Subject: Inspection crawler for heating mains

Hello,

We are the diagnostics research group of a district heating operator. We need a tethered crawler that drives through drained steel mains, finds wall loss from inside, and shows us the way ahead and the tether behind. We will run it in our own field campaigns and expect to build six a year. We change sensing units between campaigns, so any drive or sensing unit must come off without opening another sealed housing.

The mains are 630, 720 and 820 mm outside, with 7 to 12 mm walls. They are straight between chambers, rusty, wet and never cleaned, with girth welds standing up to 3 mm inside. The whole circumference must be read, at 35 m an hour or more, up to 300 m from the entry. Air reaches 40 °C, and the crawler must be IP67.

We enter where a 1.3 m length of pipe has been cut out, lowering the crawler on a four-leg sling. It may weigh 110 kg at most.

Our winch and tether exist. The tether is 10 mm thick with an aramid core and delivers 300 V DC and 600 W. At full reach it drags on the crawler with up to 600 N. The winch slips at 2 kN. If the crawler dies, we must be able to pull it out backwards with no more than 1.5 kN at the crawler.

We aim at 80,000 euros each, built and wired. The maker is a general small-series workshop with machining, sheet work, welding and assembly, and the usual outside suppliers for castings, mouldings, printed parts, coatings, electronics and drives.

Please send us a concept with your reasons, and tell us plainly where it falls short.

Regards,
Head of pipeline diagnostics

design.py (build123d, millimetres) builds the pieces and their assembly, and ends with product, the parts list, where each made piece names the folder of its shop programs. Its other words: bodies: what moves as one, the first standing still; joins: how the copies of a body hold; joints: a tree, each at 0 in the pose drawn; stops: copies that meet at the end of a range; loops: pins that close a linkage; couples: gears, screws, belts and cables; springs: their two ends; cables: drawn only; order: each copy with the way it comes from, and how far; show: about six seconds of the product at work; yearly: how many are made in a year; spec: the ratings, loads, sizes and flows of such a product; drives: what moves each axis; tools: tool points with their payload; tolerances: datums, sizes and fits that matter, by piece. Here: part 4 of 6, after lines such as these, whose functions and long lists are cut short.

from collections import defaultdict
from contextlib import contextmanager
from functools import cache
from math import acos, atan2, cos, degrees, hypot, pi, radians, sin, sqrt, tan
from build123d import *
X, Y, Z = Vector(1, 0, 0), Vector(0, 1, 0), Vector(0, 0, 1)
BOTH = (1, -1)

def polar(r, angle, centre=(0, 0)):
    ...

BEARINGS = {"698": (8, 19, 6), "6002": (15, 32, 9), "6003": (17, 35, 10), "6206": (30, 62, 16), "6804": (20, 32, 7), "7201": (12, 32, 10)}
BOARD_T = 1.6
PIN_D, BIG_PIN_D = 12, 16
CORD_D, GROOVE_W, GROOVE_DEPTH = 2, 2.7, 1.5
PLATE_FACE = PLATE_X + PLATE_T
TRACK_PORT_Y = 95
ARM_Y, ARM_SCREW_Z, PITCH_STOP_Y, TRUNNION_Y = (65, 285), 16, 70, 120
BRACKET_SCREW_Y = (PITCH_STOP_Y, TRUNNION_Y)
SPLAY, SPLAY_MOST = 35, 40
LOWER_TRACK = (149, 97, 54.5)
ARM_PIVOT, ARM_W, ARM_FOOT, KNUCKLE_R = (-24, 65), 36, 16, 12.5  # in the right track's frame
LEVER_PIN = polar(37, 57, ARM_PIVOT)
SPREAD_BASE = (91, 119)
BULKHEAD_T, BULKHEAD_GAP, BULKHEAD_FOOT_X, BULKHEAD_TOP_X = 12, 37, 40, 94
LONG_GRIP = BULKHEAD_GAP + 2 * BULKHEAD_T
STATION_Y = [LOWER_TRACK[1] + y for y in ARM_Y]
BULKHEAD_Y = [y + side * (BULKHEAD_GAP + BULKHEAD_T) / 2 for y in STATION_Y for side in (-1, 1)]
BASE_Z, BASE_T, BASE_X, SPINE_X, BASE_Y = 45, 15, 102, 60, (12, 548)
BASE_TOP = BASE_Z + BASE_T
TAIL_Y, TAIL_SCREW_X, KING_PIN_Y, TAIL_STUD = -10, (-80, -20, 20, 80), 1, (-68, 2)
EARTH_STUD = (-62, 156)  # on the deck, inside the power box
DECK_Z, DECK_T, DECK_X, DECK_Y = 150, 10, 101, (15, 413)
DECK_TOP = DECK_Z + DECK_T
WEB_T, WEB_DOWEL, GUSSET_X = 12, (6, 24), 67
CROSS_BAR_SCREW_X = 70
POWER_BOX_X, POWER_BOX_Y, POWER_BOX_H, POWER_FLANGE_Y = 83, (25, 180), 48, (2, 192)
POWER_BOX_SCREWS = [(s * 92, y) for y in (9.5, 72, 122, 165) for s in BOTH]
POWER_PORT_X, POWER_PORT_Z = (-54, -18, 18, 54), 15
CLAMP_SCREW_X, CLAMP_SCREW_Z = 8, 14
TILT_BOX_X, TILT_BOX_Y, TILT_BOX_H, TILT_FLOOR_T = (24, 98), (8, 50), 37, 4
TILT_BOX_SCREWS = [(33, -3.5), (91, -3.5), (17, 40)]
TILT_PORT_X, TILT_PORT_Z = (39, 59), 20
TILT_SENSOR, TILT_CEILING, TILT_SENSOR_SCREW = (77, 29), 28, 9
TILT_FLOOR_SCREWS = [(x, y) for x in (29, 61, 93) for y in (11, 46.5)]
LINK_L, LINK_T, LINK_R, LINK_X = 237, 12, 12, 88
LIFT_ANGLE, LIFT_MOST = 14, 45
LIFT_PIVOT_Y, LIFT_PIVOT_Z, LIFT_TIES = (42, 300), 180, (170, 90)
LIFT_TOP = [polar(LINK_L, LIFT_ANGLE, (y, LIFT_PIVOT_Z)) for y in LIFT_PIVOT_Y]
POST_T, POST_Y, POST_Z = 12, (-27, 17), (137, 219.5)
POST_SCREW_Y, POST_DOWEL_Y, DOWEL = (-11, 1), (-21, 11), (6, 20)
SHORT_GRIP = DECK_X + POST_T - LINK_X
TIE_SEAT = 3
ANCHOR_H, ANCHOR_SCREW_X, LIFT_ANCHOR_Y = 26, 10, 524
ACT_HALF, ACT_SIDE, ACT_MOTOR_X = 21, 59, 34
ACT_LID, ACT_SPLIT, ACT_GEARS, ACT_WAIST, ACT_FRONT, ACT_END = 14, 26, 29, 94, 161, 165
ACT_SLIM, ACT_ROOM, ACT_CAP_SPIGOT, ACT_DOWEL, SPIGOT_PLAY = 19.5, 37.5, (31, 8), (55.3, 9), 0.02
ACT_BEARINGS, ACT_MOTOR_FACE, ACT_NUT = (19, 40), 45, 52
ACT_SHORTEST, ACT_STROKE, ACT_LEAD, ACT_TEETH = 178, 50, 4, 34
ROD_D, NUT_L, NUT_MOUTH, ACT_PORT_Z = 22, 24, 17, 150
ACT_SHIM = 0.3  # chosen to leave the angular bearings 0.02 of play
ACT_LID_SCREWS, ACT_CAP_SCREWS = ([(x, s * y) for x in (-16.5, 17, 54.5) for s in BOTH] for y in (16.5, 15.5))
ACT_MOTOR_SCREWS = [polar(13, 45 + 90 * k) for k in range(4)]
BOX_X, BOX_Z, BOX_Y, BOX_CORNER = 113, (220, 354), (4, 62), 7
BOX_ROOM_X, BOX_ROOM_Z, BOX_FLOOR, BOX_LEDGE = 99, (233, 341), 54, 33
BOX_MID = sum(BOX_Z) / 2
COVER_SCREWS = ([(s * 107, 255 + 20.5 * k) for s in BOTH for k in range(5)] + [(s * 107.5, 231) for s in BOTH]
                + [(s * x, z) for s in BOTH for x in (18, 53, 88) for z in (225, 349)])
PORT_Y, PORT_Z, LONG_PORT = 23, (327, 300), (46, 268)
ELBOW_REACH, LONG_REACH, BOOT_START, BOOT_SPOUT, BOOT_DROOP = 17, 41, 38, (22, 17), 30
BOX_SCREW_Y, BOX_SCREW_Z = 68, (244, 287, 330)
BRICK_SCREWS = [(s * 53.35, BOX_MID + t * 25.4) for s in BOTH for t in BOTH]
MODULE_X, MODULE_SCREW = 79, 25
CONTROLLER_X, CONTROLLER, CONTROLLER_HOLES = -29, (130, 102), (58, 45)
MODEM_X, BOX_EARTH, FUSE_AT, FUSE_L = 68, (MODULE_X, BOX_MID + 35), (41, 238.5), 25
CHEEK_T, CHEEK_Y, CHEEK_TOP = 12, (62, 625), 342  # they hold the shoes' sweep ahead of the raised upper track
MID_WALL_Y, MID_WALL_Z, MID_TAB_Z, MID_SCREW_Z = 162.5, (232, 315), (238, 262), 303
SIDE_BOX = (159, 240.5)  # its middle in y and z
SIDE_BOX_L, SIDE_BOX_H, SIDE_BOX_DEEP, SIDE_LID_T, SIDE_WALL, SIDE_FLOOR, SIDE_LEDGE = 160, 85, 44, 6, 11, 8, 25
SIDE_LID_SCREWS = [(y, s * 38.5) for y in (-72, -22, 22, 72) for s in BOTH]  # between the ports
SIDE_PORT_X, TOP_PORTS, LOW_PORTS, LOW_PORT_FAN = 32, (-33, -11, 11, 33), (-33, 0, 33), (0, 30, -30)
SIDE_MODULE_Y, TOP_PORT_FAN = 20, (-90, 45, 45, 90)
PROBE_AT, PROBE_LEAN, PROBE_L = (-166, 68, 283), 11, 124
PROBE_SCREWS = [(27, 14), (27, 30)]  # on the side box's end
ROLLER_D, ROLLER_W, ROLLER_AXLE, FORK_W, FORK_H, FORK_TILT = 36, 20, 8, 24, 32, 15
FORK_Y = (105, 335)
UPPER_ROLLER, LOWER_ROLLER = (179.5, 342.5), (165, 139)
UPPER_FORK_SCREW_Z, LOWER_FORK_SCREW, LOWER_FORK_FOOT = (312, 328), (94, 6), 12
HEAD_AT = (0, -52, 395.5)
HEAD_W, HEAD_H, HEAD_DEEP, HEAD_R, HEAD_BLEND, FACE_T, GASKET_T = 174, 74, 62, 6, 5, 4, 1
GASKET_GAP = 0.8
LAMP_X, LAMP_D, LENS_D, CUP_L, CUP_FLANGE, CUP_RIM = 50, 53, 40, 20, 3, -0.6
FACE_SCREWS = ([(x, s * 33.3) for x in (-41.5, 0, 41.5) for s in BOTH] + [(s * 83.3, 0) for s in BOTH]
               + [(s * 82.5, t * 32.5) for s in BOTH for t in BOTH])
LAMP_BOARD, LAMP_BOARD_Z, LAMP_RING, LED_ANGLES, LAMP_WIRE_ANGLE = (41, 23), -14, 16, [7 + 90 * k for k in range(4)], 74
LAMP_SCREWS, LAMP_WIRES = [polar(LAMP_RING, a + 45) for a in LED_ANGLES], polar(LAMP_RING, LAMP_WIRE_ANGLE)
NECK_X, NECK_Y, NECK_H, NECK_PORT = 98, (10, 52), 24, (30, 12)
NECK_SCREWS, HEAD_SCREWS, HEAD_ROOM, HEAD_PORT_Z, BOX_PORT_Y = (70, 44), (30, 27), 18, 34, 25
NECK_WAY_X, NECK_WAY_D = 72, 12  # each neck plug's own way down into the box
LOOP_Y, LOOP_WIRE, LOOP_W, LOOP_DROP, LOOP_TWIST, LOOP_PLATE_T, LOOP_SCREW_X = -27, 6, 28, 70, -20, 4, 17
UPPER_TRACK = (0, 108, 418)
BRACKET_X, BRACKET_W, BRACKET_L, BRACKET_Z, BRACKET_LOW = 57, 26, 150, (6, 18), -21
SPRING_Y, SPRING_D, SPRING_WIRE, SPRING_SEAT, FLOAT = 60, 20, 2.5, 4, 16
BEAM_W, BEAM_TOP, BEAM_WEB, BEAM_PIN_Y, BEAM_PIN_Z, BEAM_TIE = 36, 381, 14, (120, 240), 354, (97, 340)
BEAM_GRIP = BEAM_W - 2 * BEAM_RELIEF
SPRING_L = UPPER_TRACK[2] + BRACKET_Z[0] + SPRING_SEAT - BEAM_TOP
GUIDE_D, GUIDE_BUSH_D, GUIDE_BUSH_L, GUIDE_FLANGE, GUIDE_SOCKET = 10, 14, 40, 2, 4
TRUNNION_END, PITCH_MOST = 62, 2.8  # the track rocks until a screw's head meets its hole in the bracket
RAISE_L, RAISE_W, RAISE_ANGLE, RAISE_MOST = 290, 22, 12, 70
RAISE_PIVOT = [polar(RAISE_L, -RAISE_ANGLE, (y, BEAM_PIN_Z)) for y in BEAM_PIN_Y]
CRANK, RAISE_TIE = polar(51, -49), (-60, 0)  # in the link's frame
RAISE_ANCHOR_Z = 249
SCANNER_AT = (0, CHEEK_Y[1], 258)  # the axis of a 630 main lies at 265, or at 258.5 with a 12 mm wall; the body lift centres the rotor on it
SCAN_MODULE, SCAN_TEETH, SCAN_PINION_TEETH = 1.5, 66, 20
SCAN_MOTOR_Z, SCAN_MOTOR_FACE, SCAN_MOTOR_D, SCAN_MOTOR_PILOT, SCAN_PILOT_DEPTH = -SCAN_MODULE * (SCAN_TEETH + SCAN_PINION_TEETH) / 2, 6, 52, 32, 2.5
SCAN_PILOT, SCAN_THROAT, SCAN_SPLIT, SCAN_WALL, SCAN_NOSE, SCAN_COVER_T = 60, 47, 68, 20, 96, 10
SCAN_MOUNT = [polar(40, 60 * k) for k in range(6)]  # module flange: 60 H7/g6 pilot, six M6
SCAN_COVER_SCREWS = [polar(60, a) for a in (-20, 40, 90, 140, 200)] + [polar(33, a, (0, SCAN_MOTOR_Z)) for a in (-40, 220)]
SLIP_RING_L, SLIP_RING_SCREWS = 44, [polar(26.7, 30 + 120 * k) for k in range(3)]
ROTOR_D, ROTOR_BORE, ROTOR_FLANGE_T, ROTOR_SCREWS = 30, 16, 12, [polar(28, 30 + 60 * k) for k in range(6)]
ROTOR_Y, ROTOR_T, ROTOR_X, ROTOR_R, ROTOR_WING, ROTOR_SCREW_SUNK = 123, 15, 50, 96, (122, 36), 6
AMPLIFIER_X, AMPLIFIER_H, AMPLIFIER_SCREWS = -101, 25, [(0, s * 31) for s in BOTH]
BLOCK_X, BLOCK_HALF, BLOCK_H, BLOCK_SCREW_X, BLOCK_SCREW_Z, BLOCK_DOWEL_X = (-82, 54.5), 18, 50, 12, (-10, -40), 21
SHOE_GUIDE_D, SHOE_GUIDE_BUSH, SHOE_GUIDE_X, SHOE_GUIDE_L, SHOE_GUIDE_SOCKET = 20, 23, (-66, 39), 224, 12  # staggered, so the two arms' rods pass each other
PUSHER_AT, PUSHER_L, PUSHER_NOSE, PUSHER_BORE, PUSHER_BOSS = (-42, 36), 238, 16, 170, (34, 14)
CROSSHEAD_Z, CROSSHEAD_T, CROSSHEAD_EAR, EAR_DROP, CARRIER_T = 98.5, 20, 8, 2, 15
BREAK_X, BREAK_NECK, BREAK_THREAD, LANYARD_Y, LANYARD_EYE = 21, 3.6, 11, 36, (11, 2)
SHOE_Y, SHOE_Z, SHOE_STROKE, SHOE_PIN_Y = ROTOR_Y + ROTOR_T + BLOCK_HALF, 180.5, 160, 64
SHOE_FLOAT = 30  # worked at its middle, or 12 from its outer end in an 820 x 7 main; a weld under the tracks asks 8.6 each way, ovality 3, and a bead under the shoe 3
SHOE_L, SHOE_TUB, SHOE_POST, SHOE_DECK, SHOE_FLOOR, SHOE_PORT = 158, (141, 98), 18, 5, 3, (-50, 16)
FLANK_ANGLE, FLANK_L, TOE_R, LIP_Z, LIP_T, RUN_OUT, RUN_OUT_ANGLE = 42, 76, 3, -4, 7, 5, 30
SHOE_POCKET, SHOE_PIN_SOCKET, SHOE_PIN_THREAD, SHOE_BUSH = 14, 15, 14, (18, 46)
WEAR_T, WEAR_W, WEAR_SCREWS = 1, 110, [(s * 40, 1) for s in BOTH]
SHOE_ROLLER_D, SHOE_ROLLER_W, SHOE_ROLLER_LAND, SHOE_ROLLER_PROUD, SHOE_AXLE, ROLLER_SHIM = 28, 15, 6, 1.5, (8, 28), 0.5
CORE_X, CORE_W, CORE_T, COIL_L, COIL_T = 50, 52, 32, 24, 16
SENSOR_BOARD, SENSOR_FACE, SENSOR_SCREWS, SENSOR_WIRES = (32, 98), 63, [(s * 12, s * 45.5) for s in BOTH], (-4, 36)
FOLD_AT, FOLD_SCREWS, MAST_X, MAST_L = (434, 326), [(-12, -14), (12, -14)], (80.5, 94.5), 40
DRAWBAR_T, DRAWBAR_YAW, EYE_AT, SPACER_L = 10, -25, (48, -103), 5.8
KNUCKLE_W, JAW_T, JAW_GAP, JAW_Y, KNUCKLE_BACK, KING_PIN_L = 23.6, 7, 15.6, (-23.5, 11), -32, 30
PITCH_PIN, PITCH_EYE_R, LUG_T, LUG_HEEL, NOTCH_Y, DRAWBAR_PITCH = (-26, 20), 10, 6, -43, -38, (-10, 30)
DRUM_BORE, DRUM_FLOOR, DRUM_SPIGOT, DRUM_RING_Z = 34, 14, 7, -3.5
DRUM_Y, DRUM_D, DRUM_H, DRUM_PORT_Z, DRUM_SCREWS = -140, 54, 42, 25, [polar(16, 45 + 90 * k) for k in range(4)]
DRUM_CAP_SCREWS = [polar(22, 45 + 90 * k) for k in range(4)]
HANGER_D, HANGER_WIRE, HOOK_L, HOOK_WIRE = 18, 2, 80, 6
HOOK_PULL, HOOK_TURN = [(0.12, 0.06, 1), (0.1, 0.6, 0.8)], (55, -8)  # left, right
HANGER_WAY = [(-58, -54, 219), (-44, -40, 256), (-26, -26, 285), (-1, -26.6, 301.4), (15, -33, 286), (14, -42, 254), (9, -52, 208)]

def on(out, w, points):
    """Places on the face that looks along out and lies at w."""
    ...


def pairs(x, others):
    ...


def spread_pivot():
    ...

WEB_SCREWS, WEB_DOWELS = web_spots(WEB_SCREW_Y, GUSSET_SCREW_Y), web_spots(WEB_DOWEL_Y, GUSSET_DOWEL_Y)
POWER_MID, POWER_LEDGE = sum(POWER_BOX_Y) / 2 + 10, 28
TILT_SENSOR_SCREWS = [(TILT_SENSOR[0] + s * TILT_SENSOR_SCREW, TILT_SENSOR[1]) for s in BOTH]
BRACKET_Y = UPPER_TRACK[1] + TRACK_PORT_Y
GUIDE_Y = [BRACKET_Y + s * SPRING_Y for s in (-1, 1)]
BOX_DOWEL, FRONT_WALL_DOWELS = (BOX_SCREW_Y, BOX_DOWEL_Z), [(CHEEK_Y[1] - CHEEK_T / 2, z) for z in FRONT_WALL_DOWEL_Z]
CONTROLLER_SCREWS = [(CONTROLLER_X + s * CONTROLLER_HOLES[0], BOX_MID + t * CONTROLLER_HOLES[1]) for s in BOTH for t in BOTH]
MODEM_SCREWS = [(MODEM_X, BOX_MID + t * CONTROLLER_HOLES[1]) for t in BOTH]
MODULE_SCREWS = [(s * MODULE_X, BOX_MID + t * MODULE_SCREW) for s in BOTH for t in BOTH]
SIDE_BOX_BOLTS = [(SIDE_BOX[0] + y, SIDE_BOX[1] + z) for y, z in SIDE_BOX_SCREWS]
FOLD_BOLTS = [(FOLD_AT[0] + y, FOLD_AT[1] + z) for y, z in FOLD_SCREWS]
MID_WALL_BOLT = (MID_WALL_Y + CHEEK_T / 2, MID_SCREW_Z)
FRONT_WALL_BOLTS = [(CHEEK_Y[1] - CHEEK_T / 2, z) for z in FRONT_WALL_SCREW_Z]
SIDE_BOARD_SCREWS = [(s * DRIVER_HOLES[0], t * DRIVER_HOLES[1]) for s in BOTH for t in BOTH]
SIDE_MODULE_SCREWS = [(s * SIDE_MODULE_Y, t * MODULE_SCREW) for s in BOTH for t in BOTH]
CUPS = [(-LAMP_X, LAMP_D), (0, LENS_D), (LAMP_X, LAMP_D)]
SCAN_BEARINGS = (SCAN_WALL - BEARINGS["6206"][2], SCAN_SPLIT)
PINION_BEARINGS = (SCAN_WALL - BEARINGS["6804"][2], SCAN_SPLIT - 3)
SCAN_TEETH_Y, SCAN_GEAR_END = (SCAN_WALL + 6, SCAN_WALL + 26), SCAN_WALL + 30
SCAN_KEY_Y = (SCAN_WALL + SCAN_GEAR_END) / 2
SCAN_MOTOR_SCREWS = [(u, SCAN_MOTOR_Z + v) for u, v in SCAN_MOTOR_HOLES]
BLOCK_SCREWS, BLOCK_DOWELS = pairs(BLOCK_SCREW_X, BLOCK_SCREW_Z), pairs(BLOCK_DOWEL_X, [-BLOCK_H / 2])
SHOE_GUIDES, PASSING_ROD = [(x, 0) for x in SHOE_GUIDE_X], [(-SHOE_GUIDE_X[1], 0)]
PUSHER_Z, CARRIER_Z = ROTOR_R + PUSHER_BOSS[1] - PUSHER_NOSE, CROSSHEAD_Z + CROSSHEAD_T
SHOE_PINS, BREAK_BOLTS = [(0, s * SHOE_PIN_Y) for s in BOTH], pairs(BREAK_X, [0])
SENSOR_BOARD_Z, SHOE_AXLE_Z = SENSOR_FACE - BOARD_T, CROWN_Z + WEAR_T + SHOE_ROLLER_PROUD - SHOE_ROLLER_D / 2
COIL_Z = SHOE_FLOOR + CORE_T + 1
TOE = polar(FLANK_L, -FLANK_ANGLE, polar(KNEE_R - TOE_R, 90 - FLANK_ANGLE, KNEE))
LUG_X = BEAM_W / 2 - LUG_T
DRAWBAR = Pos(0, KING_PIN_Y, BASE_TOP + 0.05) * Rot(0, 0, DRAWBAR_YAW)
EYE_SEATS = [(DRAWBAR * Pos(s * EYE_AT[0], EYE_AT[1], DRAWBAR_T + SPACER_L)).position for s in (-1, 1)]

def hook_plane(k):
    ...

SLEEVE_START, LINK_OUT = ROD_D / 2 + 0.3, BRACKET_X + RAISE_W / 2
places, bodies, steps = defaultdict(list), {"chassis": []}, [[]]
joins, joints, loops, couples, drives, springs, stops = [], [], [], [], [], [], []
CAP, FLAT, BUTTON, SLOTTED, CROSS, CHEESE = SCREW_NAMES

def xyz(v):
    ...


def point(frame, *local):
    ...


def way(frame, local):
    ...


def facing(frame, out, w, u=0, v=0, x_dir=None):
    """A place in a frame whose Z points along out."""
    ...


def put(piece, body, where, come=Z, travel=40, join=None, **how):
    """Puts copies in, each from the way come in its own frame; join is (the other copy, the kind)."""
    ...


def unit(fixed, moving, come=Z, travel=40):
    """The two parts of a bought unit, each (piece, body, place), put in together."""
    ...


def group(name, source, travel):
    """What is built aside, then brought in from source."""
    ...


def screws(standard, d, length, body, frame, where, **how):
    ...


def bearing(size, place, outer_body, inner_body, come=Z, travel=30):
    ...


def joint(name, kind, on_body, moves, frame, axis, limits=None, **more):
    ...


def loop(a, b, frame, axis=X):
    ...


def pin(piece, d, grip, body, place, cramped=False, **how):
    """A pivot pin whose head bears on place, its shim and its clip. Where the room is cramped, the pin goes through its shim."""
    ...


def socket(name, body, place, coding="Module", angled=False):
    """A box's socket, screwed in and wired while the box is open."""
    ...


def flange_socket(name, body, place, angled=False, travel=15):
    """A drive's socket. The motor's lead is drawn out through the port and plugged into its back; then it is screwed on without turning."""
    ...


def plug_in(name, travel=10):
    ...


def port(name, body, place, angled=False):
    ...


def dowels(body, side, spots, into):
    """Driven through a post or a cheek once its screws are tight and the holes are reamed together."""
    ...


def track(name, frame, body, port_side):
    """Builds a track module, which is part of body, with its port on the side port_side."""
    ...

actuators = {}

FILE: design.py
def actuator(name, base, eye, pin_way, base_body):
    """Builds a screw actuator between two points; its motor lies toward pin_way."""
    base, eye = Vector(base), Vector(eye)
    frame = Plane(base, x_dir=pin_way, z_dir=eye - base).location
    out = (eye - base).length - ACT_SHORTEST
    case, rod, screw, motor = (f"{name} {part}" for part in ("case", "rod", "screw", "motor"))
    motor_at = frame * Pos(ACT_MOTOR_X, 0, ACT_MOTOR_FACE) * Rot(180, 0, 0)
    housing = put("Actuator housing", case, frame)
    gearmotor, output = unit(("Actuator gearmotor", case, motor_at), ("Actuator gearmotor shaft", motor, motor_at), -Z, 145)
    screws(FLAT, 3, 10, case, frame, on(-Z, ACT_BEARINGS[1], [(ACT_MOTOR_X + u, v) for u, v in ACT_MOTOR_SCREWS]))
    pinion = put("Motor gear", motor, frame * Pos(ACT_MOTOR_X, 0, ACT_GEARS + 0.3), come=-Z, travel=25, join=(output, "glue"))
    joins.append([bearing("698", frame * Pos(ACT_MOTOR_X, 0, ACT_SPLIT - BEARINGS["698"][2]), case, motor, -Z, 10)[1], output, "glue"])
    with group(f"{name} screw", way(frame, -Z), 110):
        spindle = put("Lead screw", screw, frame)
        front = bearing("7201", frame * Pos(0, 0, ACT_BEARINGS[1]), case, screw, -Z, 45)
        put("Key 4x4x10", screw, frame * Pos(3.5, 0, (ACT_GEARS + ACT_BEARINGS[1]) / 2), come=X, travel=8)
        gear = put("Screw gear", screw, frame * Pos(0, 0, ACT_GEARS), come=-Z, travel=30)
        rear = bearing("7201", frame * Pos(0, 0, ACT_BEARINGS[0]), case, screw, -Z, 20)
        put("Lock nut M10", screw, frame * Pos(0, 0, ACT_BEARINGS[0] - 4), come=-Z, travel=10, join=(spindle, "glue"))
    put("Shim 22", case, frame * Pos(0, 0, ACT_BEARINGS[0] - ACT_SHIM), come=-Z, travel=10)
    put("Dowel 3x10", case, frame * Pos(*ACT_DOWEL, ACT_SPLIT - 5), come=-Z, travel=10, join=(housing, "glue"))
    put("Actuator lid", case, frame, come=-Z, travel=25, join=(housing, "glue"))
    joins.extend([[front[1], spindle, "press"], [rear[1], spindle, "press"]])
    screws(CAP, 4, 16, case, frame, on(-Z, ACT_LID + 4, ACT_LID_SCREWS))
    with group(f"{name} rod", way(frame, Z), 100):
        cap = put("Actuator cap", case, frame, join=(housing, "glue"))
        put("Bush 22x8", case, frame * Pos(0, 0, ACT_FRONT - ACT_CAP_SPIGOT[1]), come=-Z, travel=12, join=(cap, "press"))
        put("Wiper 22", case, frame * Pos(0, 0, ACT_END) * Rot(180, 0, 0), come=-Z, travel=8, join=(cap, "press"))
        eye_at = frame * Pos(0, 0, ACT_SHORTEST + out)
        ram = put("Actuator rod", rod, eye_at, travel=90)
        put("Bush 16x20", rod, facing(eye_at, X, -10), travel=25, join=(ram, "press"))
        nut = put("Actuator nut", rod, frame * Pos(0, 0, ACT_NUT + out) * Rot(0, 0, 360 * (out / ACT_LEAD + 0.5)), come=-Z, travel=15, join=(ram, "glue"))
    steps[-1][-1].update({"lead": ACT_LEAD, "at": xyz(base), "travel": ACT_FRONT - ACT_NUT - out + 4})
    screws(FLAT, 3, 10, case, frame, on(Z, ACT_END, ACT_CAP_SCREWS))
    flange_socket(name, case, facing(frame, X, ACT_SIDE, 0, ACT_PORT_Z, x_dir=Z))
    joint(f"{name} swing", "hinge", base_body, case, frame, X)
    joint(f"{name} stroke", "slide", case, rod, frame * Pos(0, 0, ACT_FRONT), Z)
    joint(f"{name} screw", "hinge", case, screw, frame, Z)
    joint(f"{name} motor", "hinge", case, motor, frame * Pos(ACT_MOTOR_X, 0, 0), Z)
    couples.append({"follows": f"{name} screw", "drive": f"{name} stroke", "ratio": -360 / ACT_LEAD, "between": [spindle, nut]})
    couples.append({"follows": f"{name} motor", "drive": f"{name} screw", "ratio": -1, "between": [pinion, gear]})
    actuators[name] = frame, [gearmotor, output]
    return frame


def bushed(piece, body, frame, bushes):
    """A link or arm with its bushes, each (piece, place in the link)."""
    name = put(piece, body, frame)
    for bush, place in bushes:
        put(bush, body, frame * place, travel=25, join=(name, "press"))
    return name


def sensor_shoe(body, frame):
    """Builds a shoe. Its socket is wired before the tub is potted; sole and rollers go on afterwards, and come off without harm to it."""
    case = put("Shoe", body, frame)
    port(body, body, facing(frame, Y, SHOE_TUB[1] / 2, *SHOE_PORT, x_dir=-Z), angled=True)
    yoke = put("Yoke", body, frame, travel=75, join=(case, "glue"))
    put("Excitation coil", body, [frame * Pos(s * (CORE_X - CORE_T / 2), 0, COIL_Z) for s in BOTH], join=(yoke, "glue"))
    put("Pole shoe", body, [frame * Rot(0, 0, turn) for turn in (0, 180)], travel=20, join=(yoke, "glue"))
    put("Sensor board", body, frame * Pos(0, 0, SENSOR_BOARD_Z), travel=20)
    screws(CAP, 2.5, 6, body, frame, on(Z, SENSOR_FACE, SENSOR_SCREWS))
    put("Wear plate", body, frame, travel=80)
    for side in BOTH:
        screws(BUTTON, 3, 8, body, frame, on(X * side, side * (TOE[0] + TOE_R + WEAR_T), WEAR_SCREWS))
    for side, end in zip(BOTH, ("front", "rear")):
        name, hub = f"{body} {end} roller", facing(frame, Y * side, side * SHOE_PIN_Y, 0, SHOE_AXLE_Z, x_dir=Z)
        faces = [hub * Rot(turn, 0, 0) * Pos(0, 0, SHOE_ROLLER_W / 2) for turn in (0, 180)]
        with group(name, way(frame, Z), 30):
            wheel = put("Shoe roller", name, hub)
            joins.extend([bearing("S698", face * Pos(0, 0, -BEARINGS["698"][2]), name, body, travel=10)[0], wheel, "glue"] for face in faces)
        put("Shim 8", body, faces, come=X, travel=25)
        put("Roller axle", body, hub * Pos(0, 0, SHOE_L / 2 - SHOE_PIN_Y - SHOE_AXLE[1]), travel=30, join=(case, "glue"))
        joint(name, "hinge", body, name, hub, Z)
    return case


def forks(piece, body, roller, tilt, fasten):
    for y in FORK_Y:
        for side in BOTH:
            frame = Pos(0, y, 0) * Rot(0, 0, 90 - 90 * side) * Pos(roller[0], 0, roller[1]) * Rot(0, -tilt, 0)
            name = f"roller {len(places['Roller']) + 1}"
            with group(f"{name} fork", Z * -1 if tilt < 0 else Z, 45):
                fork = put(piece, body, frame)
                with group(name, way(frame, X), 45):
                    wheel = put("Roller", name, frame)
                    put("Bush 8x20", name, frame * Pos(0, 0, -ROLLER_W / 2), travel=25, join=(wheel, "press"))
                put("Dowel 8x30", body, frame * Pos(0, 0, 1 - FORK_H / 2), travel=35, join=(fork, "glue"))
            fasten(side, y)
            joint(name, "hinge", body, name, frame, Z)


WORLD = Location()
SIDES = {"right": 1, "left": -1}

# Chassis
base_at, deck_at = Pos(0, 0, BASE_Z), Pos(0, 0, DECK_Z)
base_plate = put("Base plate", "chassis", base_at)
put("Tail bar", "chassis", base_at, come=-Y)
screws(CAP, 6, 20, "chassis", base_at, on(-Y, TAIL_Y + 12, [(x, BASE_T / 2) for x in TAIL_SCREW_X]))
screws(BUTTON, 5, 10, "chassis", base_at, on(Z, BASE_T, [TAIL_STUD]))
put("Bulkhead", "chassis", [Pos(0, y, 0) for y in BULKHEAD_Y])
screws(FLAT, 6, 25, "chassis", base_at, on(-Z, 0, pairs(BULKHEAD_FOOT_X, BULKHEAD_Y)))
put("Web", "chassis", WORLD)
put("Gusset", "chassis", [Pos(s * GUSSET_X, 0, 0) for s in BOTH])
screws(FLAT, 6, 30, "chassis", base_at, on(-Z, 0, WEB_SCREWS[0]))
put("Dowel 6x24", "chassis", on(-Z, BASE_TOP + WEB_DOWEL[1] - DECK_T, WEB_DOWELS[0]), travel=32, join=(base_plate, "glue"))
put("Anchor", "chassis", Pos(0, LIFT_ANCHOR_Y, BASE_TOP))
screws(FLAT, 8, 25, "chassis", base_at, on(-Z, 0, pairs(ANCHOR_SCREW_X, [LIFT_ANCHOR_Y])))
floor_at = Pos(0, 0, BASE_TOP)
with group("tilt box", Z, 45):
    put("Tilt box", "chassis", floor_at)
    put("Inclinometer", "chassis", floor_at * Pos(*TILT_SENSOR, TILT_CEILING) * Rot(180, 0, 0))
    screws(CAP, 3, 8, "chassis", floor_at, on(-Z, TILT_CEILING - 4, TILT_SENSOR_SCREWS))
    for k, x in enumerate(TILT_PORT_X):
        port(("tilt", k), "chassis", facing(floor_at, Y, TILT_BOX_Y[1], x, TILT_PORT_Z))
    put("Tilt box cord", "chassis", floor_at * Pos(0, 0, TILT_FLOOR_T + GROOVE_DEPTH / 2), come=-Z)
    put("Tilt floor", "chassis", floor_at, come=-Z)
    screws(FLAT, 3, 10, "chassis", floor_at, on(-Z, 0, TILT_FLOOR_SCREWS))
screws(BUTTON, 4, 10, "chassis", floor_at, on(Z, TILT_FLOOR_T, TILT_BOX_SCREWS))

# Lower tracks, each on two arms; the right one has its lever at the rear, the left one at the front
track_at = {}
for (name, side), lever_y, station in zip(SIDES.items(), ARM_Y, STATION_Y):
    body = f"{name} track"
    frame = track_at[name] = Pos(side * LOWER_TRACK[0], *LOWER_TRACK[1:]) * Rot(0, -side * SPLAY, 0)
    pivot, lever = (side * spread_pivot()[0], spread_pivot()[1]), frame * Pos(side * LEVER_PIN[0], lever_y, LEVER_PIN[1])
    arms_at = [frame * Pos(0, y, 0) * Rot(0, 0, 90 - 90 * side) for y in ARM_Y]
    for y, arm_at in zip(ARM_Y, arms_at):
        with group(f"{name} arm at {y}", Z if y == lever_y else X * side, 160):
            if y == lever_y:
                actuator(f"{name} spread", (-side * SPREAD_BASE[0], station, SPREAD_BASE[1]), lever.position, Y * side, "chassis")
                plug_in(f"{name} spread")
            with group(f"{name} bushed arm at {y}", X * side, 50):
                bushed("Lever arm" if y == lever_y else "Swing arm", body, arm_at, [("Bush 12x12", facing(WORLD, Y * s, s * (ARM_W / 2 - 12), *ARM_PIVOT)) for s in BOTH])
            if y == lever_y:
                put("Lever pin", body, facing(lever, Y, 0))
    pin("Long pin", PIN_D, LONG_GRIP, "chassis", facing(WORLD, Y * -side, station - side * LONG_GRIP / 2, -side * SPREAD_BASE[0], SPREAD_BASE[1], x_dir=X * side))
    joint(f"{name} spread", "hinge", "chassis", body, Pos(pivot[0], station, pivot[1]), Y * -side, [-SPLAY, SPLAY_MOST - SPLAY])
    loop(f"{name} spread rod", body, lever, Y)
    drives.append({"joint": f"{name} spread", "by": actuators[f"{name} spread"][1], "rated": 115, "peak": 160, "speed": 4.5, "brake": True})
    for y, out in zip(STATION_Y, (-1, 1)):
        pin("Long pin", PIN_D, LONG_GRIP, "chassis", facing(WORLD, Y * out, y + out * LONG_GRIP / 2, *pivot, x_dir=X * -side))
for name, side in SIDES.items():
    with group(f"{name} track", way(track_at[name], X * side), 60):
        track(name, track_at[name], f"{name} track", -side)
        flange_socket(f"{name} track", f"{name} track", facing(track_at[name], X * -side, -side * PLATE_FACE, TRACK_PORT_Y, x_dir=Y), angled=True)
        plug_in(f"{name} track")
    screws(CAP, 8, 20, f"{name} track", track_at[name], on(X * -side, side * (6.5 - PLATE_FACE - ARM_FOOT), [(y, s * ARM_SCREW_Z) for y in ARM_Y for s in BOTH]))

# Deck
with group("deck", Z, 60):
    deck = put("Deck", "chassis", deck_at)
    put("Cross bar", "chassis", deck_at, come=-Y)
    screws(FLAT, 4, 25, "chassis", deck_at, on(-Y, 0, pairs(CROSS_BAR_SCREW_X, [DECK_T / 2])))
    forks("Lower fork", "chassis", LOWER_ROLLER, -FORK_TILT, lambda side, y: screws(
        CAP, 5, 20, "chassis", deck_at, on(-Z, -LOWER_FORK_FOOT, [(side * LOWER_FORK_SCREW[0], y + s * LOWER_FORK_SCREW[1]) for s in BOTH])))
screws(FLAT, 5, 20, "chassis", deck_at, on(Z, DECK_T, pairs(BULKHEAD_TOP_X, BULKHEAD_Y)))
screws(CAP, 6, 25, "chassis", deck_at, on(Z, DECK_T, WEB_SCREWS[1]))
put("Dowel 6x24", "chassis", on(Z, DECK_TOP - WEB_DOWEL[1], WEB_DOWELS[1]), travel=26, join=(deck, "glue"))

power_at = Pos(0, 0, DECK_TOP)
put("Chassis earth lug", "chassis", power_at * Pos(*EARTH_STUD), travel=10)
screws(CAP, 4, 6, "chassis", power_at, on(Z, 0.8, [EARTH_STUD]))
put("Power box cord", "chassis", power_at * Pos(0, 0, GROOVE_DEPTH / 2))
with group("power box", Z, 60):
    put("Power box", "chassis", power_at)
    power_board = power_at * Pos(0, POWER_MID, POWER_LEDGE) * Rot(180, 0, 0)
    put("Driver board", "chassis", power_board)
    screws(CAP, 3, 6, "chassis", power_board, on(Z, BOARD_T, SIDE_BOARD_SCREWS))
    for k, x in enumerate(POWER_PORT_X):
        port(("power", k), "chassis", facing(power_at, Y, POWER_BOX_Y[1], x, POWER_PORT_Z))
    put("Cable clamp", "chassis", power_at * Pos(0, POWER_BOX_Y[0], 0), come=-Y)
    screws(CAP, 3, 12, "chassis", power_at, on(-Y, POWER_BOX_Y[0] - 7, pairs(CLAMP_SCREW_X, [CLAMP_SCREW_Z])))
screws(BUTTON, 4, 10, "chassis", power_at, on(Z, 4, POWER_BOX_SCREWS))

# Body lift: each pair of links is tied into a frame; the actuator pushes the front pair's tie
lift_eye = (0, *polar(LIFT_TIES[1], LIFT_ANGLE, (LIFT_PIVOT_Y[1], LIFT_PIVOT_Z)))
for name, y, tie in zip(("rear links", "front links"), LIFT_PIVOT_Y, LIFT_TIES):
    frame = Pos(0, y, LIFT_PIVOT_Z) * Rot(LIFT_ANGLE, 0, 0)
    with group(name, Z, 160):
        tie_at = frame * Pos(0, tie, 0) * Rot(0, 90, 0)
        if name == "front links":
            with group("lift actuator", Z, 60):
                actuator("lift", (0, LIFT_ANCHOR_Y, BASE_TOP + ANCHOR_H), lift_eye, X, "chassis")
        put("Lift tie", name, tie_at, travel=200)
        for side in BOTH:
            turned = frame * Rot(0, 90 - 90 * side, 0)
            if name == "front links":
                put("Lift sleeve", name, facing(turned, X, SLEEVE_START, tie), travel=85)
            with group(f"{name} {side}", X * side, 20):
                bushed("Lift link", name, turned * Pos(LINK_X, 0, 0), [("Bush 12x12", facing(WORLD, X, 0, end)) for end in (0, LINK_L)])
            screws(FLAT, 8, 20, name, turned, on(X, LINK_X + LINK_T, [(tie, 0)]))
pin("Long pin", PIN_D, LONG_GRIP, "chassis", facing(WORLD, -X, -LONG_GRIP / 2, LIFT_ANCHOR_Y, BASE_TOP + ANCHOR_H, x_dir=-Y))
plug_in("lift")
for y in LIFT_PIVOT_Y:
    for side in BOTH:
        put("Post", "chassis", Pos(side * (DECK_X + POST_T / 2) - POST_T / 2, y, LIFT_PIVOT_Z), come=X * side)
        screws(CAP, 6, 20, "chassis", WORLD, on(X * side, side * (DECK_X + POST_T), [(y + dy, DECK_Z + DECK_T / 2) for dy in POST_SCREW_Y]))
        dowels("chassis", side, [(y + dy, DECK_Z + DECK_T / 2) for dy in POST_DOWEL_Y], deck)
        pin("Short pin", PIN_D, SHORT_GRIP, "chassis", facing(WORLD, X * side, side * (DECK_X + POST_T), y, LIFT_PIVOT_Z, x_dir=-Z), cramped=y < POWER_BOX_Y[1])
joint("body lift", "hinge", "chassis", "front links", Pos(0, LIFT_PIVOT_Y[1], LIFT_PIVOT_Z), X, [0, LIFT_MOST - LIFT_ANGLE])
joint("body level", "hinge", "front links", "body", Pos(0, *LIFT_TOP[1]), X)
joint("rear links", "hinge", "chassis", "rear links", Pos(0, LIFT_PIVOT_Y[0], LIFT_PIVOT_Z), X)
loop("rear links", "body", Pos(0, *LIFT_TOP[0]))
loop("lift rod", "front links", Pos(lift_eye))
drives.append({"joint": "body lift", "by": actuators["lift"][1], "rated": 275, "peak": 390, "speed": 1.9, "brake": True})

# Body: main box, cheeks, walls and side boxes
scanner_at, side_box_at = Pos(SCANNER_AT), {}
TOP, LOW = ([(row, k) for k in range(len(ys))] for row, ys in (("top", TOP_PORTS), ("low", LOW_PORTS)))
TOP_CODINGS = {"right": ("Module", "Signal", "Signal", "Module"), "left": ("Module", "Signal", "Module", "Module")}
LOW_CODINGS = {"right": ("Signal", "Power", "Module"), "left": ("Power", "Power", "Module")}

with group("body", Z, 120):
    main_box = put("Main box", "body", WORLD)
    floor = facing(WORLD, -Y, BOX_FLOOR, 0, BOX_MID, x_dir=X)
    put("Converter", "body", floor, travel=60)
    put("Servo drive", "body", [floor * Pos(s * MODULE_X, 0, 0) for s in BOTH], travel=60)
    screws(CAP, 3, 8, "body", WORLD, on(-Y, BOX_FLOOR - 4, BRICK_SCREWS))
    screws(CAP, 3, 6, "body", WORLD, on(-Y, BOX_FLOOR - 2, MODULE_SCREWS))
    put("Earth lug", "body", facing(WORLD, -Y, BOX_FLOOR, *BOX_EARTH), travel=10)
    screws(CAP, 3, 5, "body", WORLD, on(-Y, BOX_FLOOR - 0.8, [BOX_EARTH]))
    put("Controller board", "body", facing(WORLD, -Y, BOX_LEDGE, CONTROLLER_X, BOX_MID, x_dir=X))
    put("Tether modem", "body", facing(WORLD, -Y, BOX_LEDGE, MODEM_X, BOX_MID, x_dir=X))
    screws(CAP, 4, 6, "body", WORLD, on(-Y, BOX_LEDGE - BOARD_T, CONTROLLER_SCREWS) + on(-Y, BOX_LEDGE - 2, MODEM_SCREWS))
    fuse_at = facing(WORLD, -Y, BOX_LEDGE, *FUSE_AT, x_dir=X)
    put("Fuse", "body", fuse_at)
    screws(CAP, 4, 6, "body", fuse_at, on(Z, 2, [(0, 0)]))
    for name, side in SIDES.items():
        with group(f"{name} cheek", X * side, 30):
            put("Cheek", "body", Pos(side * (DECK_X + CHEEK_T / 2) - CHEEK_T / 2, 0, 0))
            frame = side_box_at[name] = Pos(side * BOX_X, *SIDE_BOX) * Rot(0, 0, 90 - 90 * side)
            put("Side box", "body", frame, come=X)
            screws(CAP, 5, 20, "body", WORLD, on(X * -side, side * DECK_X, SIDE_BOX_BOLTS))
            for piece, s in zip(("Servo drive", "Video encoder" if side > 0 else "Auxiliary converter"), BOTH):
                put(piece, "body", facing(frame, X, SIDE_FLOOR, s * SIDE_MODULE_Y, x_dir=Y))
            screws(CAP, 3, 6, "body", frame, on(X, SIDE_FLOOR + 2, SIDE_MODULE_SCREWS))
            put("Driver board", "body", facing(frame, X, SIDE_LEDGE, x_dir=Y))
            screws(CAP, 3, 6, "body", frame, on(X, SIDE_LEDGE + BOARD_T, SIDE_BOARD_SCREWS))
            for k, (y, fan) in enumerate(zip(TOP_PORTS, TOP_PORT_FAN)):  # counted from the rear, on both sides
                socket((name, "top", k), "body", facing(frame, Z, SIDE_BOX_H / 2, SIDE_PORT_X, side * y, x_dir=(*polar(1, fan), 0)), TOP_CODINGS[name][k], angled=side > 0)
            for k, (y, fan) in enumerate(zip(LOW_PORTS, LOW_PORT_FAN)):
                socket((name, "low", k), "body", facing(frame, -Z, -SIDE_BOX_H / 2, SIDE_PORT_X, side * y, x_dir=(*polar(1, side * (fan - 90)), 0)), LOW_CODINGS[name][k], angled=True)
            put("Side box cord", "body", frame * Pos(SIDE_BOX_DEEP - GROOVE_DEPTH / 2, 0, 0), come=X)
            put("Side lid", "body", frame * Pos(SIDE_BOX_DEEP, 0, 0), come=X)
            screws(FLAT, 3, 10, "body", frame, on(X, SIDE_BOX_DEEP + SIDE_LID_T, SIDE_LID_SCREWS))
            if side > 0:
                fold_at = Pos(BOX_X, *FOLD_AT)
                fold_drive = unit(("Fold gearmotor", "body", fold_at), ("Fold gearmotor shaft", "camera", fold_at), X, 45)
                screws(CAP, 4, 20, "body", WORLD, on(-X, DECK_X, FOLD_BOLTS))
        screws(CAP, 5, 20, "body", WORLD, on(X * side, BOX_X * side, [(BOX_SCREW_Y, z) for z in BOX_SCREW_Z]))
        dowels("body", side, [BOX_DOWEL], main_box)
        if side > 0:
            with group("mid wall", -X, 20):
                put("Mid wall", "body", Pos(0, MID_WALL_Y, 0))
                put("Anchor", "body", Pos(0, MID_WALL_Y + CHEEK_T, RAISE_ANCHOR_Z) * Rot(-90, 0, 0))
                screws(FLAT, 8, 25, "body", WORLD, on(-Y, MID_WALL_Y, pairs(ANCHOR_SCREW_X, [RAISE_ANCHOR_Z])))
    front_wall = put("Front wall", "body", scanner_at, come=Y)
    for side in BOTH:
        screws(CAP, 5, 20, "body", WORLD, on(X * side, BOX_X * side, [MID_WALL_BOLT] + FRONT_WALL_BOLTS))
        dowels("body", side, FRONT_WALL_DOWELS, front_wall)
    for name in SIDES:
        for spot in TOP + LOW:
            plug_in((name, *spot))
    forks("Upper fork", "body", UPPER_ROLLER, FORK_TILT, lambda side, y: screws(CAP, 5, 20, "body", WORLD, on(X * -side, side * DECK_X, [(y, z) for z in UPPER_FORK_SCREW_Z])))
    elbow_at = {}
    probe_at = Pos(PROBE_AT) * Rot(0, PROBE_LEAN, 0)
    with group("air probe", -Y, 20):
        put("Probe head", "body", probe_at)
        tube = put("Probe tube", "body", probe_at, come=-Z, travel=20)
        elbow_at["probe"] = facing(probe_at, Z, 0, x_dir=Y)
        put("Probe gasket", "body", elbow_at["probe"], travel=12)
        put("Probe elbow", "body", elbow_at["probe"], travel=12)
        put("Air sensor", "body", probe_at * Pos(0, 0, 2 - PROBE_L), come=-Z, travel=20, join=(tube, "glue"))
    screws(CAP, 3, 10, "body", side_box_at["left"], on(Y, SIDE_BOX_L / 2 + 5, PROBE_SCREWS))
    elbow_at["supply"] = facing(WORLD, -X, -BOX_X, *LONG_PORT, x_dir=-Z)
    supply_plug = put("Long elbow", "body", elbow_at["supply"], travel=12)
    for name, side in SIDES.items():
        elbow_at[name] = facing(WORLD, X * side, BOX_X * side, PORT_Y, PORT_Z[0], x_dir=(0, *polar(1, 22)))
        elbow_at[name, "down"] = facing(WORLD, X * side, BOX_X * side, PORT_Y, PORT_Z[1], x_dir=-Z)
        put("Elbow plug", "body", elbow_at[name], travel=12)
        signal_plug = put("Tether elbow" if side > 0 else "Elbow plug", "body", elbow_at[name, "down"], travel=12)
    signal_boot, supply_boot = (facing(elbow_at[name], X, BOOT_START, 0, reach, x_dir=-Y) for name, reach in ((("left", "down"), ELBOW_REACH), ("supply", LONG_REACH)))
    for boot_at, plug in ((signal_boot, signal_plug), (supply_boot, supply_plug)):
        put("Plug boot", "body", boot_at, travel=16, join=(plug, "press"))
for y, z in LIFT_TOP:
    for side in BOTH:
        pin("Short pin", PIN_D, SHORT_GRIP, "body", facing(WORLD, X * side, side * BOX_X, y, z, x_dir=-Z))

# Forward camera
mast_at = Pos(MAST_X[0], *FOLD_AT)
with group("forward camera", -X, 20):
    put("Camera mast", "camera", mast_at)
    camera_at = mast_at * Pos((MAST_X[1] - MAST_X[0]) / 2, MAST_L + 15, 0)
    put("Forward camera", "camera", camera_at, come=Y)
    screws(CAP, 3, 12, "camera", camera_at, on(-Y, -22, [(0, s * 15.5) for s in BOTH]))
put("Set screw M4x6", "camera", mast_at * Pos((MAST_X[1] - MAST_X[0]) / 2, 0, 9), travel=10)
joint("camera fold", "hinge", "body", "camera", mast_at, X, [0, 90])
drives.append({"joint": "camera fold", "by": fold_drive, "rated": 4, "peak": 6, "speed": 10, "brake": True})

# Scanner
scan_shaft_at = facing(scanner_at, Y, 0, x_dir=Z)
scan_motor_at = facing(scanner_at, Y, SCAN_MOTOR_FACE, 0, SCAN_MOTOR_Z, x_dir=Z)
with group("scanner", Y, 160):
    put("Scanner housing", "body", scanner_at)
    pinion_at = facing(scanner_at, Y, 0, 0, SCAN_MOTOR_Z, x_dir=Z)
    _, inner = bearing("6804", pinion_at * Pos(0, 0, PINION_BEARINGS[0]), "body", "scanner motor", travel=60)
    scan_drive = unit(("Scanner gearmotor", "body", scan_motor_at), ("Scanner gearmotor shaft", "scanner motor", scan_motor_at), -Z, 45)
    screws(CAP, 5, 20, "body", scanner_at, on(Y, SCAN_WALL, SCAN_MOTOR_SCREWS))
    pinion = put("Scanner pinion", "scanner motor", pinion_at, travel=60, join=(scan_drive[1], "glue"))
    joins.append([inner, pinion, "glue"])
    rear = bearing("6206", scan_shaft_at * Pos(0, 0, SCAN_BEARINGS[0]), "body", "rotor", travel=70)
    put("Scanner cord", "body", scanner_at * Pos(0, SCAN_SPLIT - GROOVE_DEPTH / 2, 0), come=Y)
    with group("rotor shaft", Y, 80):
        cover = put("Scanner cover", "body", scanner_at)
        put("Lip seal 35", "body", scan_shaft_at * Pos(0, 0, SCAN_NOSE - 7), travel=10, join=(cover, "press"))
        front = bearing("6206", scan_shaft_at * Pos(0, 0, SCAN_BEARINGS[1]), "body", "rotor", -Z, 25)
        outer, inner = bearing("6804", pinion_at * Pos(0, 0, PINION_BEARINGS[1]), "body", "scanner motor", -Z, 10)
        joins.extend([[front[0], cover, "glue"], [outer, cover, "glue"], [inner, pinion, "glue"]])
        shaft = put("Rotor shaft", "rotor", scan_shaft_at, travel=105)
        put("Rotor sleeve", "rotor", scan_shaft_at * Pos(0, 0, SCAN_GEAR_END), come=-Z, travel=75)
        put("Key 8x7x28", "rotor", scan_shaft_at * Pos(ROTOR_D / 2 - 4, 0, SCAN_KEY_Y), come=X, travel=8)
        gear = put("Rotor gear", "rotor", scan_shaft_at * Pos(0, 0, SCAN_WALL), come=-Z, travel=58)
    joins.extend([[rear[1], shaft, "press"], [front[1], shaft, "press"]])
    screws(CAP, 4, 16, "body", scanner_at, on(Y, SCAN_SPLIT + SCAN_COVER_T, SCAN_COVER_SCREWS))
    put("Lock nut M30", "rotor", scan_shaft_at * Pos(0, 0, SCAN_BEARINGS[0] - 7), come=-Z, travel=20, join=(shaft, "glue"))
    ring_at = facing(scanner_at, Y, -CHEEK_T, x_dir=X) * Rot(0, 0, 180)
    joins.append([unit(("Slip ring", "body", ring_at), ("Slip ring rotor", "rotor", ring_at), -Z, 25)[1], shaft, "glue"])
    screws(CAP, 3, 8, "body", scanner_at, on(-Y, -CHEEK_T - 3, SLIP_RING_SCREWS))
    put("Rotor gland", "rotor", scan_shaft_at * Pos(0, 0, ROTOR_Y + 5), travel=10)
    rotor_beam = put("Rotor beam", "rotor", scanner_at * Pos(0, ROTOR_Y, 0), come=Y)
    screws(CAP, 8, 20, "rotor", scanner_at, on(Y, ROTOR_Y + ROTOR_T - ROTOR_SCREW_SUNK, ROTOR_SCREWS))
    shoe_at = {}
    for name, turn in (("first", 0), ("second", 180)):
        frame = shoe_at[name] = scanner_at * Rot(0, turn, 0) * Pos(0, SHOE_Y, 0)
        arm, shoe = f"{name} arm", f"{name} shoe"
        block_at, crosshead_at, carrier_at, under = (frame * Pos(0, 0, z) for z in (ROTOR_R, CROSSHEAD_Z, CARRIER_Z, SHOE_Z))
        amplifier_at = facing(frame, Y, -BLOCK_HALF, AMPLIFIER_X, x_dir=X)
        put("Coil amplifier", "rotor", amplifier_at)
        screws(CAP, 4, 10, "rotor", amplifier_at, on(Z, 3, AMPLIFIER_SCREWS))
        with group(arm, way(frame, Z), 290):
            bushed("Guide block", "rotor", block_at, [("Bush 20x20", facing(WORLD, Z * s, (s - 1) * BLOCK_H / 2 - s * 20, x)) for x in SHOE_GUIDE_X for s in BOTH])
            pusher = unit(("Shoe actuator", "rotor", frame * Pos(*PUSHER_AT, PUSHER_Z)), ("Shoe actuator rod", arm, carrier_at * Pos(*PUSHER_AT, -CROSSHEAD_EAR)), -Z, 70)
            put("Shoe guide rod", arm, [crosshead_at * Pos(x, 0, SHOE_GUIDE_SOCKET - SHOE_GUIDE_L / 2) for x in SHOE_GUIDE_X], travel=215)
            put("Crosshead", arm, crosshead_at)
            screws(FLAT, 8, 20, arm, crosshead_at, on(Z, CROSSHEAD_T, SHOE_GUIDES))
            screws(FLAT, 6, 16, arm, crosshead_at, on(Z, CROSSHEAD_T - EAR_DROP, [PUSHER_AT]))
            carrier = put("Shoe carrier", arm, carrier_at)
            put("Break bolt", arm, [carrier_at * Pos(*spot, CARRIER_T) for spot in BREAK_BOLTS], travel=30)
            guides = put("Shoe bush", arm, [carrier_at * Pos(*spot) for spot in SHOE_PINS], come=-Z, travel=50, join=(carrier, "glue"))
            for eye_at in (facing(crosshead_at, Y, BLOCK_HALF, 0, CROSSHEAD_T / 2), carrier_at * Pos(0, LANYARD_Y, CARRIER_T)):
                put("Lanyard eye", arm, eye_at, travel=10)
                screws(CAP, 5, 12, arm, eye_at, on(Z, LANYARD_EYE[1], [(0, 0)]))
            coils = put("Shoe spring", arm, [carrier_at * Pos(*spot, CARRIER_T) for spot in SHOE_PINS])
            with group(shoe, way(frame, Z), 45):
                case = sensor_shoe(shoe, under)
            put("Shoe pin", shoe, [under * Pos(*spot, SHOE_POCKET + SHOE_PIN_SOCKET) for spot in SHOE_PINS], come=-Z, travel=110)
        screws(CAP, 8, 50, "rotor", block_at, on(Y, BLOCK_HALF, BLOCK_SCREWS))
        put("Dowel 6x45", "rotor", [block_at * place for place in on(Y, -BLOCK_HALF - 12, BLOCK_DOWELS)], travel=50, join=(rotor_beam, "glue"))
        joint(f"{name} sensor", "slide", "rotor", arm, block_at * Pos(SHOE_GUIDE_X[1], 0, -BLOCK_H / 2), Z, [0, SHOE_STROKE], after={"scanner": 90})
        joint(f"{name} float", "slide", arm, shoe, under, Z, [-SHOE_FLOAT, 0])
        stops.append({"joint": f"{name} float", "at": -SHOE_FLOAT, "between": [case, guides[0]]})
        springs += [{"copy": c, "from": [arm, point(carrier_at, *spot, CARRIER_T)], "to": [shoe, point(under, *spot, SHOE_POCKET)]} for c, spot in zip(coils, SHOE_PINS)]
        drives.append({"joint": f"{name} sensor", "by": pusher, "rated": 250, "peak": 400, "speed": 10, "brake": True})
screws(CAP, 6, 25, "body", scanner_at, on(-Y, -CHEEK_T, SCAN_MOUNT[:4]), path=[[0, -75, 0], [0, 0, 150]])
screws(CAP, 6, 25, "body", scanner_at, on(-Y, -CHEEK_T, SCAN_MOUNT[4:]), path=[[0, -75, 0], [0, 0, 150]])
joint("scanner", "hinge", "body", "rotor", scanner_at, Y)
joint("scanner motor", "hinge", "body", "scanner motor", scan_motor_at, Z)
couples.append({"follows": "scanner motor", "drive": "scanner", "ratio": -SCAN_TEETH / SCAN_PINION_TEETH, "between": [pinion, gear]})
drives.append({"joint": "scanner", "by": scan_drive, "rated": 65, "peak": 135, "speed": 48})

# Upper lift: the actuator pulls the rear links' cranks
raise_eye = Pos(0, *RAISE_PIVOT[0]) * Rot(-RAISE_ANGLE, 0, 0) * Pos(0, *CRANK)
raise_base = (MID_WALL_Y + CHEEK_T + ANCHOR_H, RAISE_ANCHOR_Z)
for name, pivot in zip(("crank links", "plain links"), RAISE_PIVOT):
    frame, crank = Pos(0, *pivot) * Rot(-RAISE_ANGLE, 0, 0), name == "crank links"
    tie = CRANK if crank else RAISE_TIE
    with group(name, Z, 120):
        if crank:
            with group("raise actuator", Z, 60):
                actuator("raise", (0, *raise_base), raise_eye.position, -X, "body")
        put("Crank tie" if crank else "Link tie", name, frame * Pos(0, *tie) * Rot(0, 90, 0), travel=110)
        for side in BOTH:
            if crank:
                put("Crank sleeve", name, facing(frame, X * side, side * SLEEVE_START, *tie), travel=45)
            with group(f"{name} {side}", X * side, 20):
                bushed("Crank link" if crank else "Plain link", name, frame * Pos(side * BRACKET_X, 0, 0), [("Bush 16x20", facing(WORLD, X, -10)), ("Bush 12x20", facing(WORLD, X, -10, -RAISE_L))])
            screws(CAP, *((8, 30) if crank else (6, 35)), name, frame, on(X * side, side * (LINK_OUT - crank * TIE_SEAT), [tie]))
    for side in BOTH:
        put("Shaft sleeve", "body", facing(WORLD, X * side, side * (LINK_OUT + 0.3), *pivot, x_dir=Z), come=X, travel=70)
    pin("Cross shaft", BIG_PIN_D, 2 * BOX_X, "body", facing(WORLD, -X, -BOX_X, *pivot, x_dir=Z))
    if crank:
        pin("Long pin", PIN_D, LONG_GRIP, "body", facing(WORLD, X, LONG_GRIP / 2, *raise_base, x_dir=-Z), path=[[LONG_GRIP + 5, 0, 0], [0, 0, 21], [-8, 0, 0], [0, 125, 0], [130, 0, 0]])
        plug_in("raise", travel=50)
upper_at = track_at["upper"] = Pos(UPPER_TRACK)
beams, brackets = {}, {}
with group("carrier", Z, 60):
    put("Beam tie", "carrier", Pos(0, *BEAM_TIE) * Rot(0, 90, 0))
    for name, side in SIDES.items():
        saddle, beam_at = f"{name} saddle", Pos(side * BRACKET_X, 0, BEAM_TOP)
        bracket_at = Pos(side * BRACKET_X, BRACKET_Y, UPPER_TRACK[2]) * Rot(0, 0, 90 - 90 * side)
        with group(f"{name} beam", X * side, 20):
            beams[name] = put("Beam", "carrier", beam_at)
            put("Guide bush", "carrier", [beam_at * Pos(0, y, -BEAM_WEB) for y in GUIDE_Y], come=-Z, travel=70, join=(beams[name], "glue"))
            put("Guide rod", saddle, [beam_at * Pos(0, y, -BEAM_WEB - GUIDE_FLANGE) for y in GUIDE_Y], come=-Z, travel=80)
            coils = put("Track spring", "carrier", [beam_at * Pos(0, y, 0) for y in GUIDE_Y], travel=55)
            brackets[name] = put("Bracket", saddle, bracket_at, travel=20)
            put("Bush 16x20", saddle, facing(bracket_at, X, -BRACKET_W / 2, side * (TRUNNION_Y - TRACK_PORT_Y)), travel=30, join=(brackets[name], "press"))
            screws(FLAT, 5, 16, saddle, bracket_at, on(Z, BRACKET_Z[1], [(0, s * SPRING_Y) for s in BOTH]))
        screws(CAP, 6, 50, "carrier", WORLD, on(X * side, side * (BRACKET_X + BEAM_W / 2), [BEAM_TIE]))
        springs += [{"copy": c, "from": ["carrier", point(beam_at, 0, y, 0)], "to": [saddle, point(beam_at, 0, y, SPRING_L)]} for c, y in zip(coils, GUIDE_Y)]
for side in BOTH:
    for y in BEAM_PIN_Y:  # heads sunk toward the track, clips outside
        pin("Beam pin", PIN_D, BEAM_GRIP, "carrier", facing(WORLD, X * -side, side * (BRACKET_X - BEAM_GRIP / 2), y, BEAM_PIN_Z, x_dir=Z), path=[[-side * (BEAM_W + 2), 0, 0], [0, 0, 120]])
with group("upper track", Z, 110):
    track("upper", upper_at, "upper track", 1)
flange_socket("upper track", "upper track", facing(upper_at, X, PLATE_FACE, TRACK_PORT_Y, x_dir=Y), travel=45)
plug_in("upper track", travel=30)
stop_screws = {}
for name, side in SIDES.items():
    put("Spacer", "upper track", [facing(upper_at, X * side, side * PLATE_FACE, y, x_dir=Z) for y in BRACKET_SCREW_Y], come=X, travel=40)
    put("Trunnion", "upper track", facing(upper_at, X * side, side * (PLATE_FACE + SPACER_L), TRUNNION_Y), travel=30)
    screws(CAP, 8, 35, "upper track", upper_at, on(X * side, side * TRUNNION_END, [(TRUNNION_Y, 0)]))
    stop_screws[name], = screws(CAP, 8, 16, "upper track", upper_at, on(X * side, side * (PLATE_FACE + SPACER_L), [(PITCH_STOP_Y, 0)]), path=[[side * 45, 0, 0]])
joint("upper lift", "hinge", "body", "crank links", Pos(0, *RAISE_PIVOT[0]), -X, [0, RAISE_MOST - RAISE_ANGLE])
joint("carrier level", "hinge", "crank links", "carrier", Pos(0, BEAM_PIN_Y[0], BEAM_PIN_Z), X)
joint("plain links", "hinge", "body", "plain links", Pos(0, *RAISE_PIVOT[1]), -X)
joint("upper float", "slide", "carrier", "right saddle", Pos(BRACKET_X, BRACKET_Y, BEAM_TOP), Z, [-FLOAT, 0])
joint("left float", "slide", "carrier", "left saddle", Pos(-BRACKET_X, BRACKET_Y, BEAM_TOP), Z)
joint("upper pitch", "hinge", "right saddle", "upper track", upper_at * Pos(BRACKET_X, TRUNNION_Y, 0), X, [-PITCH_MOST, PITCH_MOST], holds_by="load")
stops.append({"joint": "upper float", "at": -FLOAT, "between": [brackets["right"], beams["right"]]})
stops += [{"joint": "upper pitch", "at": s * PITCH_MOST, "between": [stop_screws["right"], brackets["right"]]} for s in BOTH]
loop("upper track", "left saddle", upper_at * Pos(-BRACKET_X, TRUNNION_Y, 0))
loop("plain links", "carrier", Pos(0, BEAM_PIN_Y[1], BEAM_PIN_Z))
loop("raise rod", "crank links", raise_eye)
drives.append({"joint": "upper lift", "by": actuators["raise"][1], "rated": 160, "peak": 225, "speed": 3.3, "brake": True})

# Rear camera head on its neck
head_at, neck_at = Pos(HEAD_AT), Pos(0, 0, BOX_Z[1])
put("O-ring 14", "body", [neck_at * Pos(x, BOX_PORT_Y, 0.6) for x in (-NECK_WAY_X, 0, NECK_WAY_X)])
with group("head", Z, 30):
    put("Head housing", "body", head_at)
    for x, d in CUPS:
        frame = facing(head_at, -Y, 0, x, x_dir=X)
        with group(f"window at {x}", -Y, 45):
            holder = put("Lamp cup" if x else "Lens cup", "body", frame)
            if x:
                put("Wire sleeve", "body", [frame * Pos(*at, -CUP_L) for at in ((0, 0), LAMP_WIRES)], travel=22, join=(holder, "glue"))
                put("Lamp board", "body", frame * Pos(0, 0, LAMP_BOARD_Z))
                screws(CHEESE, 2, 6, "body", frame, on(Z, LAMP_BOARD_Z + BOARD_T, LAMP_SCREWS))
                put("Spot lamp", "body", frame * Pos(0, 0, LAMP_BOARD_Z), join=(holder, "glue"))
            else:
                put("Camera module", "body", frame * Pos(0, 0, -CUP_L), come=-Z, travel=16)
            put("Lamp window" if x else "Lens window", "body", frame * Pos(0, 0, -4.6), join=(holder, "glue"))
    put("Head gasket", "body", head_at * Pos(0, FACE_T + (GASKET_GAP - GASKET_T) / 2, 0), come=-Y)
    put("Head face", "body", head_at, come=-Y)
    screws(SLOTTED, 2.5, 10, "body", head_at, on(-Y, 0, FACE_SCREWS))
    loop_at = Pos(0, LOOP_Y, HEAD_AT[2] - HEAD_H / 2)
    put("O-ring 14", "body", facing(neck_at, Y, NECK_Y[0] + 0.6, 0, HEAD_PORT_Z))
    put("Neck", "body", neck_at, come=Y)
    screws(CAP, 5, 50, "body", neck_at, on(Y, NECK_Y[1], pairs(HEAD_SCREWS[0], HEAD_SCREWS[1:])))
    for name, side in SIDES.items():
        elbow_at[name, "neck"] = facing(neck_at, X * side, side * NECK_X, *NECK_PORT, x_dir=Y)
        put("Neck gasket", "body", elbow_at[name, "neck"], travel=12)
        put("Neck elbow", "body", elbow_at[name, "neck"], travel=12)
screws(CAP, 5, 25, "body", neck_at, on(Z, NECK_H - 7, pairs(NECK_SCREWS[0], NECK_SCREWS[1:])))
# The main box is closed last, once its five sockets and the leads from the neck and the head are wired
put("Main box cord", "body", Pos(0, BOX_Y[0] + GROOVE_DEPTH / 2, 0), come=-Y)
put("Ribbed cover", "body", WORLD, come=-Y)
screws(CROSS, 3, 10, "body", WORLD, on(-Y, 0, COVER_SCREWS))
with group("loop", -Z, 20):
    plate = put("Loop plate", "body", loop_at * Pos(0, 0, -LOOP_PLATE_T))
    wire_loop = put("Loop", "body", loop_at * Rot(0, 0, LOOP_TWIST), come=-Z, travel=10, join=(plate, "weld"))
screws(CAP, 4, 12, "body", loop_at, on(-Z, -LOOP_PLATE_T, pairs(LOOP_SCREW_X, [0])))

# Tether end
drum_at = DRAWBAR * Pos(0, DRUM_Y, DRAWBAR_T)
put("Knuckle", "knuckle", DRAWBAR, come=-Y)
put("King pin", "knuckle", DRAWBAR * Pos(0, 0, JAW_T), travel=50)
nut_at = DRAWBAR * Pos(0, 0, JAW_T - KING_PIN_L) * Rot(180, 0, 0)
put("King washer", "knuckle", nut_at, travel=18)
put("King nut", "knuckle", nut_at * Pos(0, 0, 2), travel=16)
with group("drawbar", way(DRAWBAR, -Y), 60):
    bar = put("Drawbar", "drawbar", DRAWBAR)
    put("Drawbar lug", "drawbar", [DRAWBAR * Pos(x, 0, 0) for x in (LUG_X, -LUG_X - LUG_T)], join=(bar, "weld"))
    put("Tether drum", "drawbar", drum_at)
    screws(FLAT, 5, 16, "drawbar", DRAWBAR, on(-Z, 0, [(u, DRUM_Y + v) for u, v in DRUM_SCREWS]))
    plug_at, tether_at = (facing(drum_at, Y * s, s * (DRUM_D / 2 - 3), 0, DRUM_PORT_Z - 3) for s in BOTH)
    put("Tether plug", "drawbar", plug_at, travel=12)
    put("Tether gland", "drawbar", tether_at, travel=12)
    put("Earth lug", "drawbar", drum_at * Pos(0, 0, DRUM_FLOOR))
    screws(CAP, 3, 5, "drawbar", drum_at, on(Z, DRUM_FLOOR + 0.8, [(0, 0)]))
    with group("drum cap", Z, 12):
        put("Drum cap", "drawbar", drum_at * Pos(0, 0, DRUM_H))
        put("O-ring 30", "drawbar", drum_at * Pos(0, 0, DRUM_H + DRUM_RING_Z), come=-Z, travel=8)
    screws(FLAT, 3, 10, "drawbar", drum_at, on(Z, DRUM_H + 5, DRUM_CAP_SCREWS))
    put("Spacer", "drawbar", [Pos(seat_at - Z * SPACER_L) for seat_at in EYE_SEATS])
    for k, seat_at in enumerate(EYE_SEATS):
        joins.append([*unit(("Eye bolt", "drawbar", Pos(seat_at) * Rot(0, 0, HOOK_TURN[k])), ("Snap hook", "drawbar", hook_plane(k).location), travel=18), "linked"])
pin("Pitch pin", PIN_D, BEAM_W, "drawbar", facing(DRAWBAR, X, BEAM_W / 2, *PITCH_PIN, x_dir=-Z))
hanger = put("Hanger spring", "drawbar", WORLD, in_place="threaded")
springs.append({"copy": hanger, "from": ["body", list(HANGER_WAY[3])], "to": ["drawbar", xyz(sum((hook_plane(k).from_local_coords((0, 0, HOOK_L - HOOK_WIRE)) for k in (0, 1)), Vector()) / 2)]})
joint("drawbar", "hinge", "chassis", "knuckle", DRAWBAR, Z, [-5, 5 - 2 * DRAWBAR_YAW], holds_by="load")
joint("drawbar pitch", "hinge", "knuckle", "drawbar", DRAWBAR * Pos(0, *PITCH_PIN), -X, list(DRAWBAR_PITCH), holds_by="load")
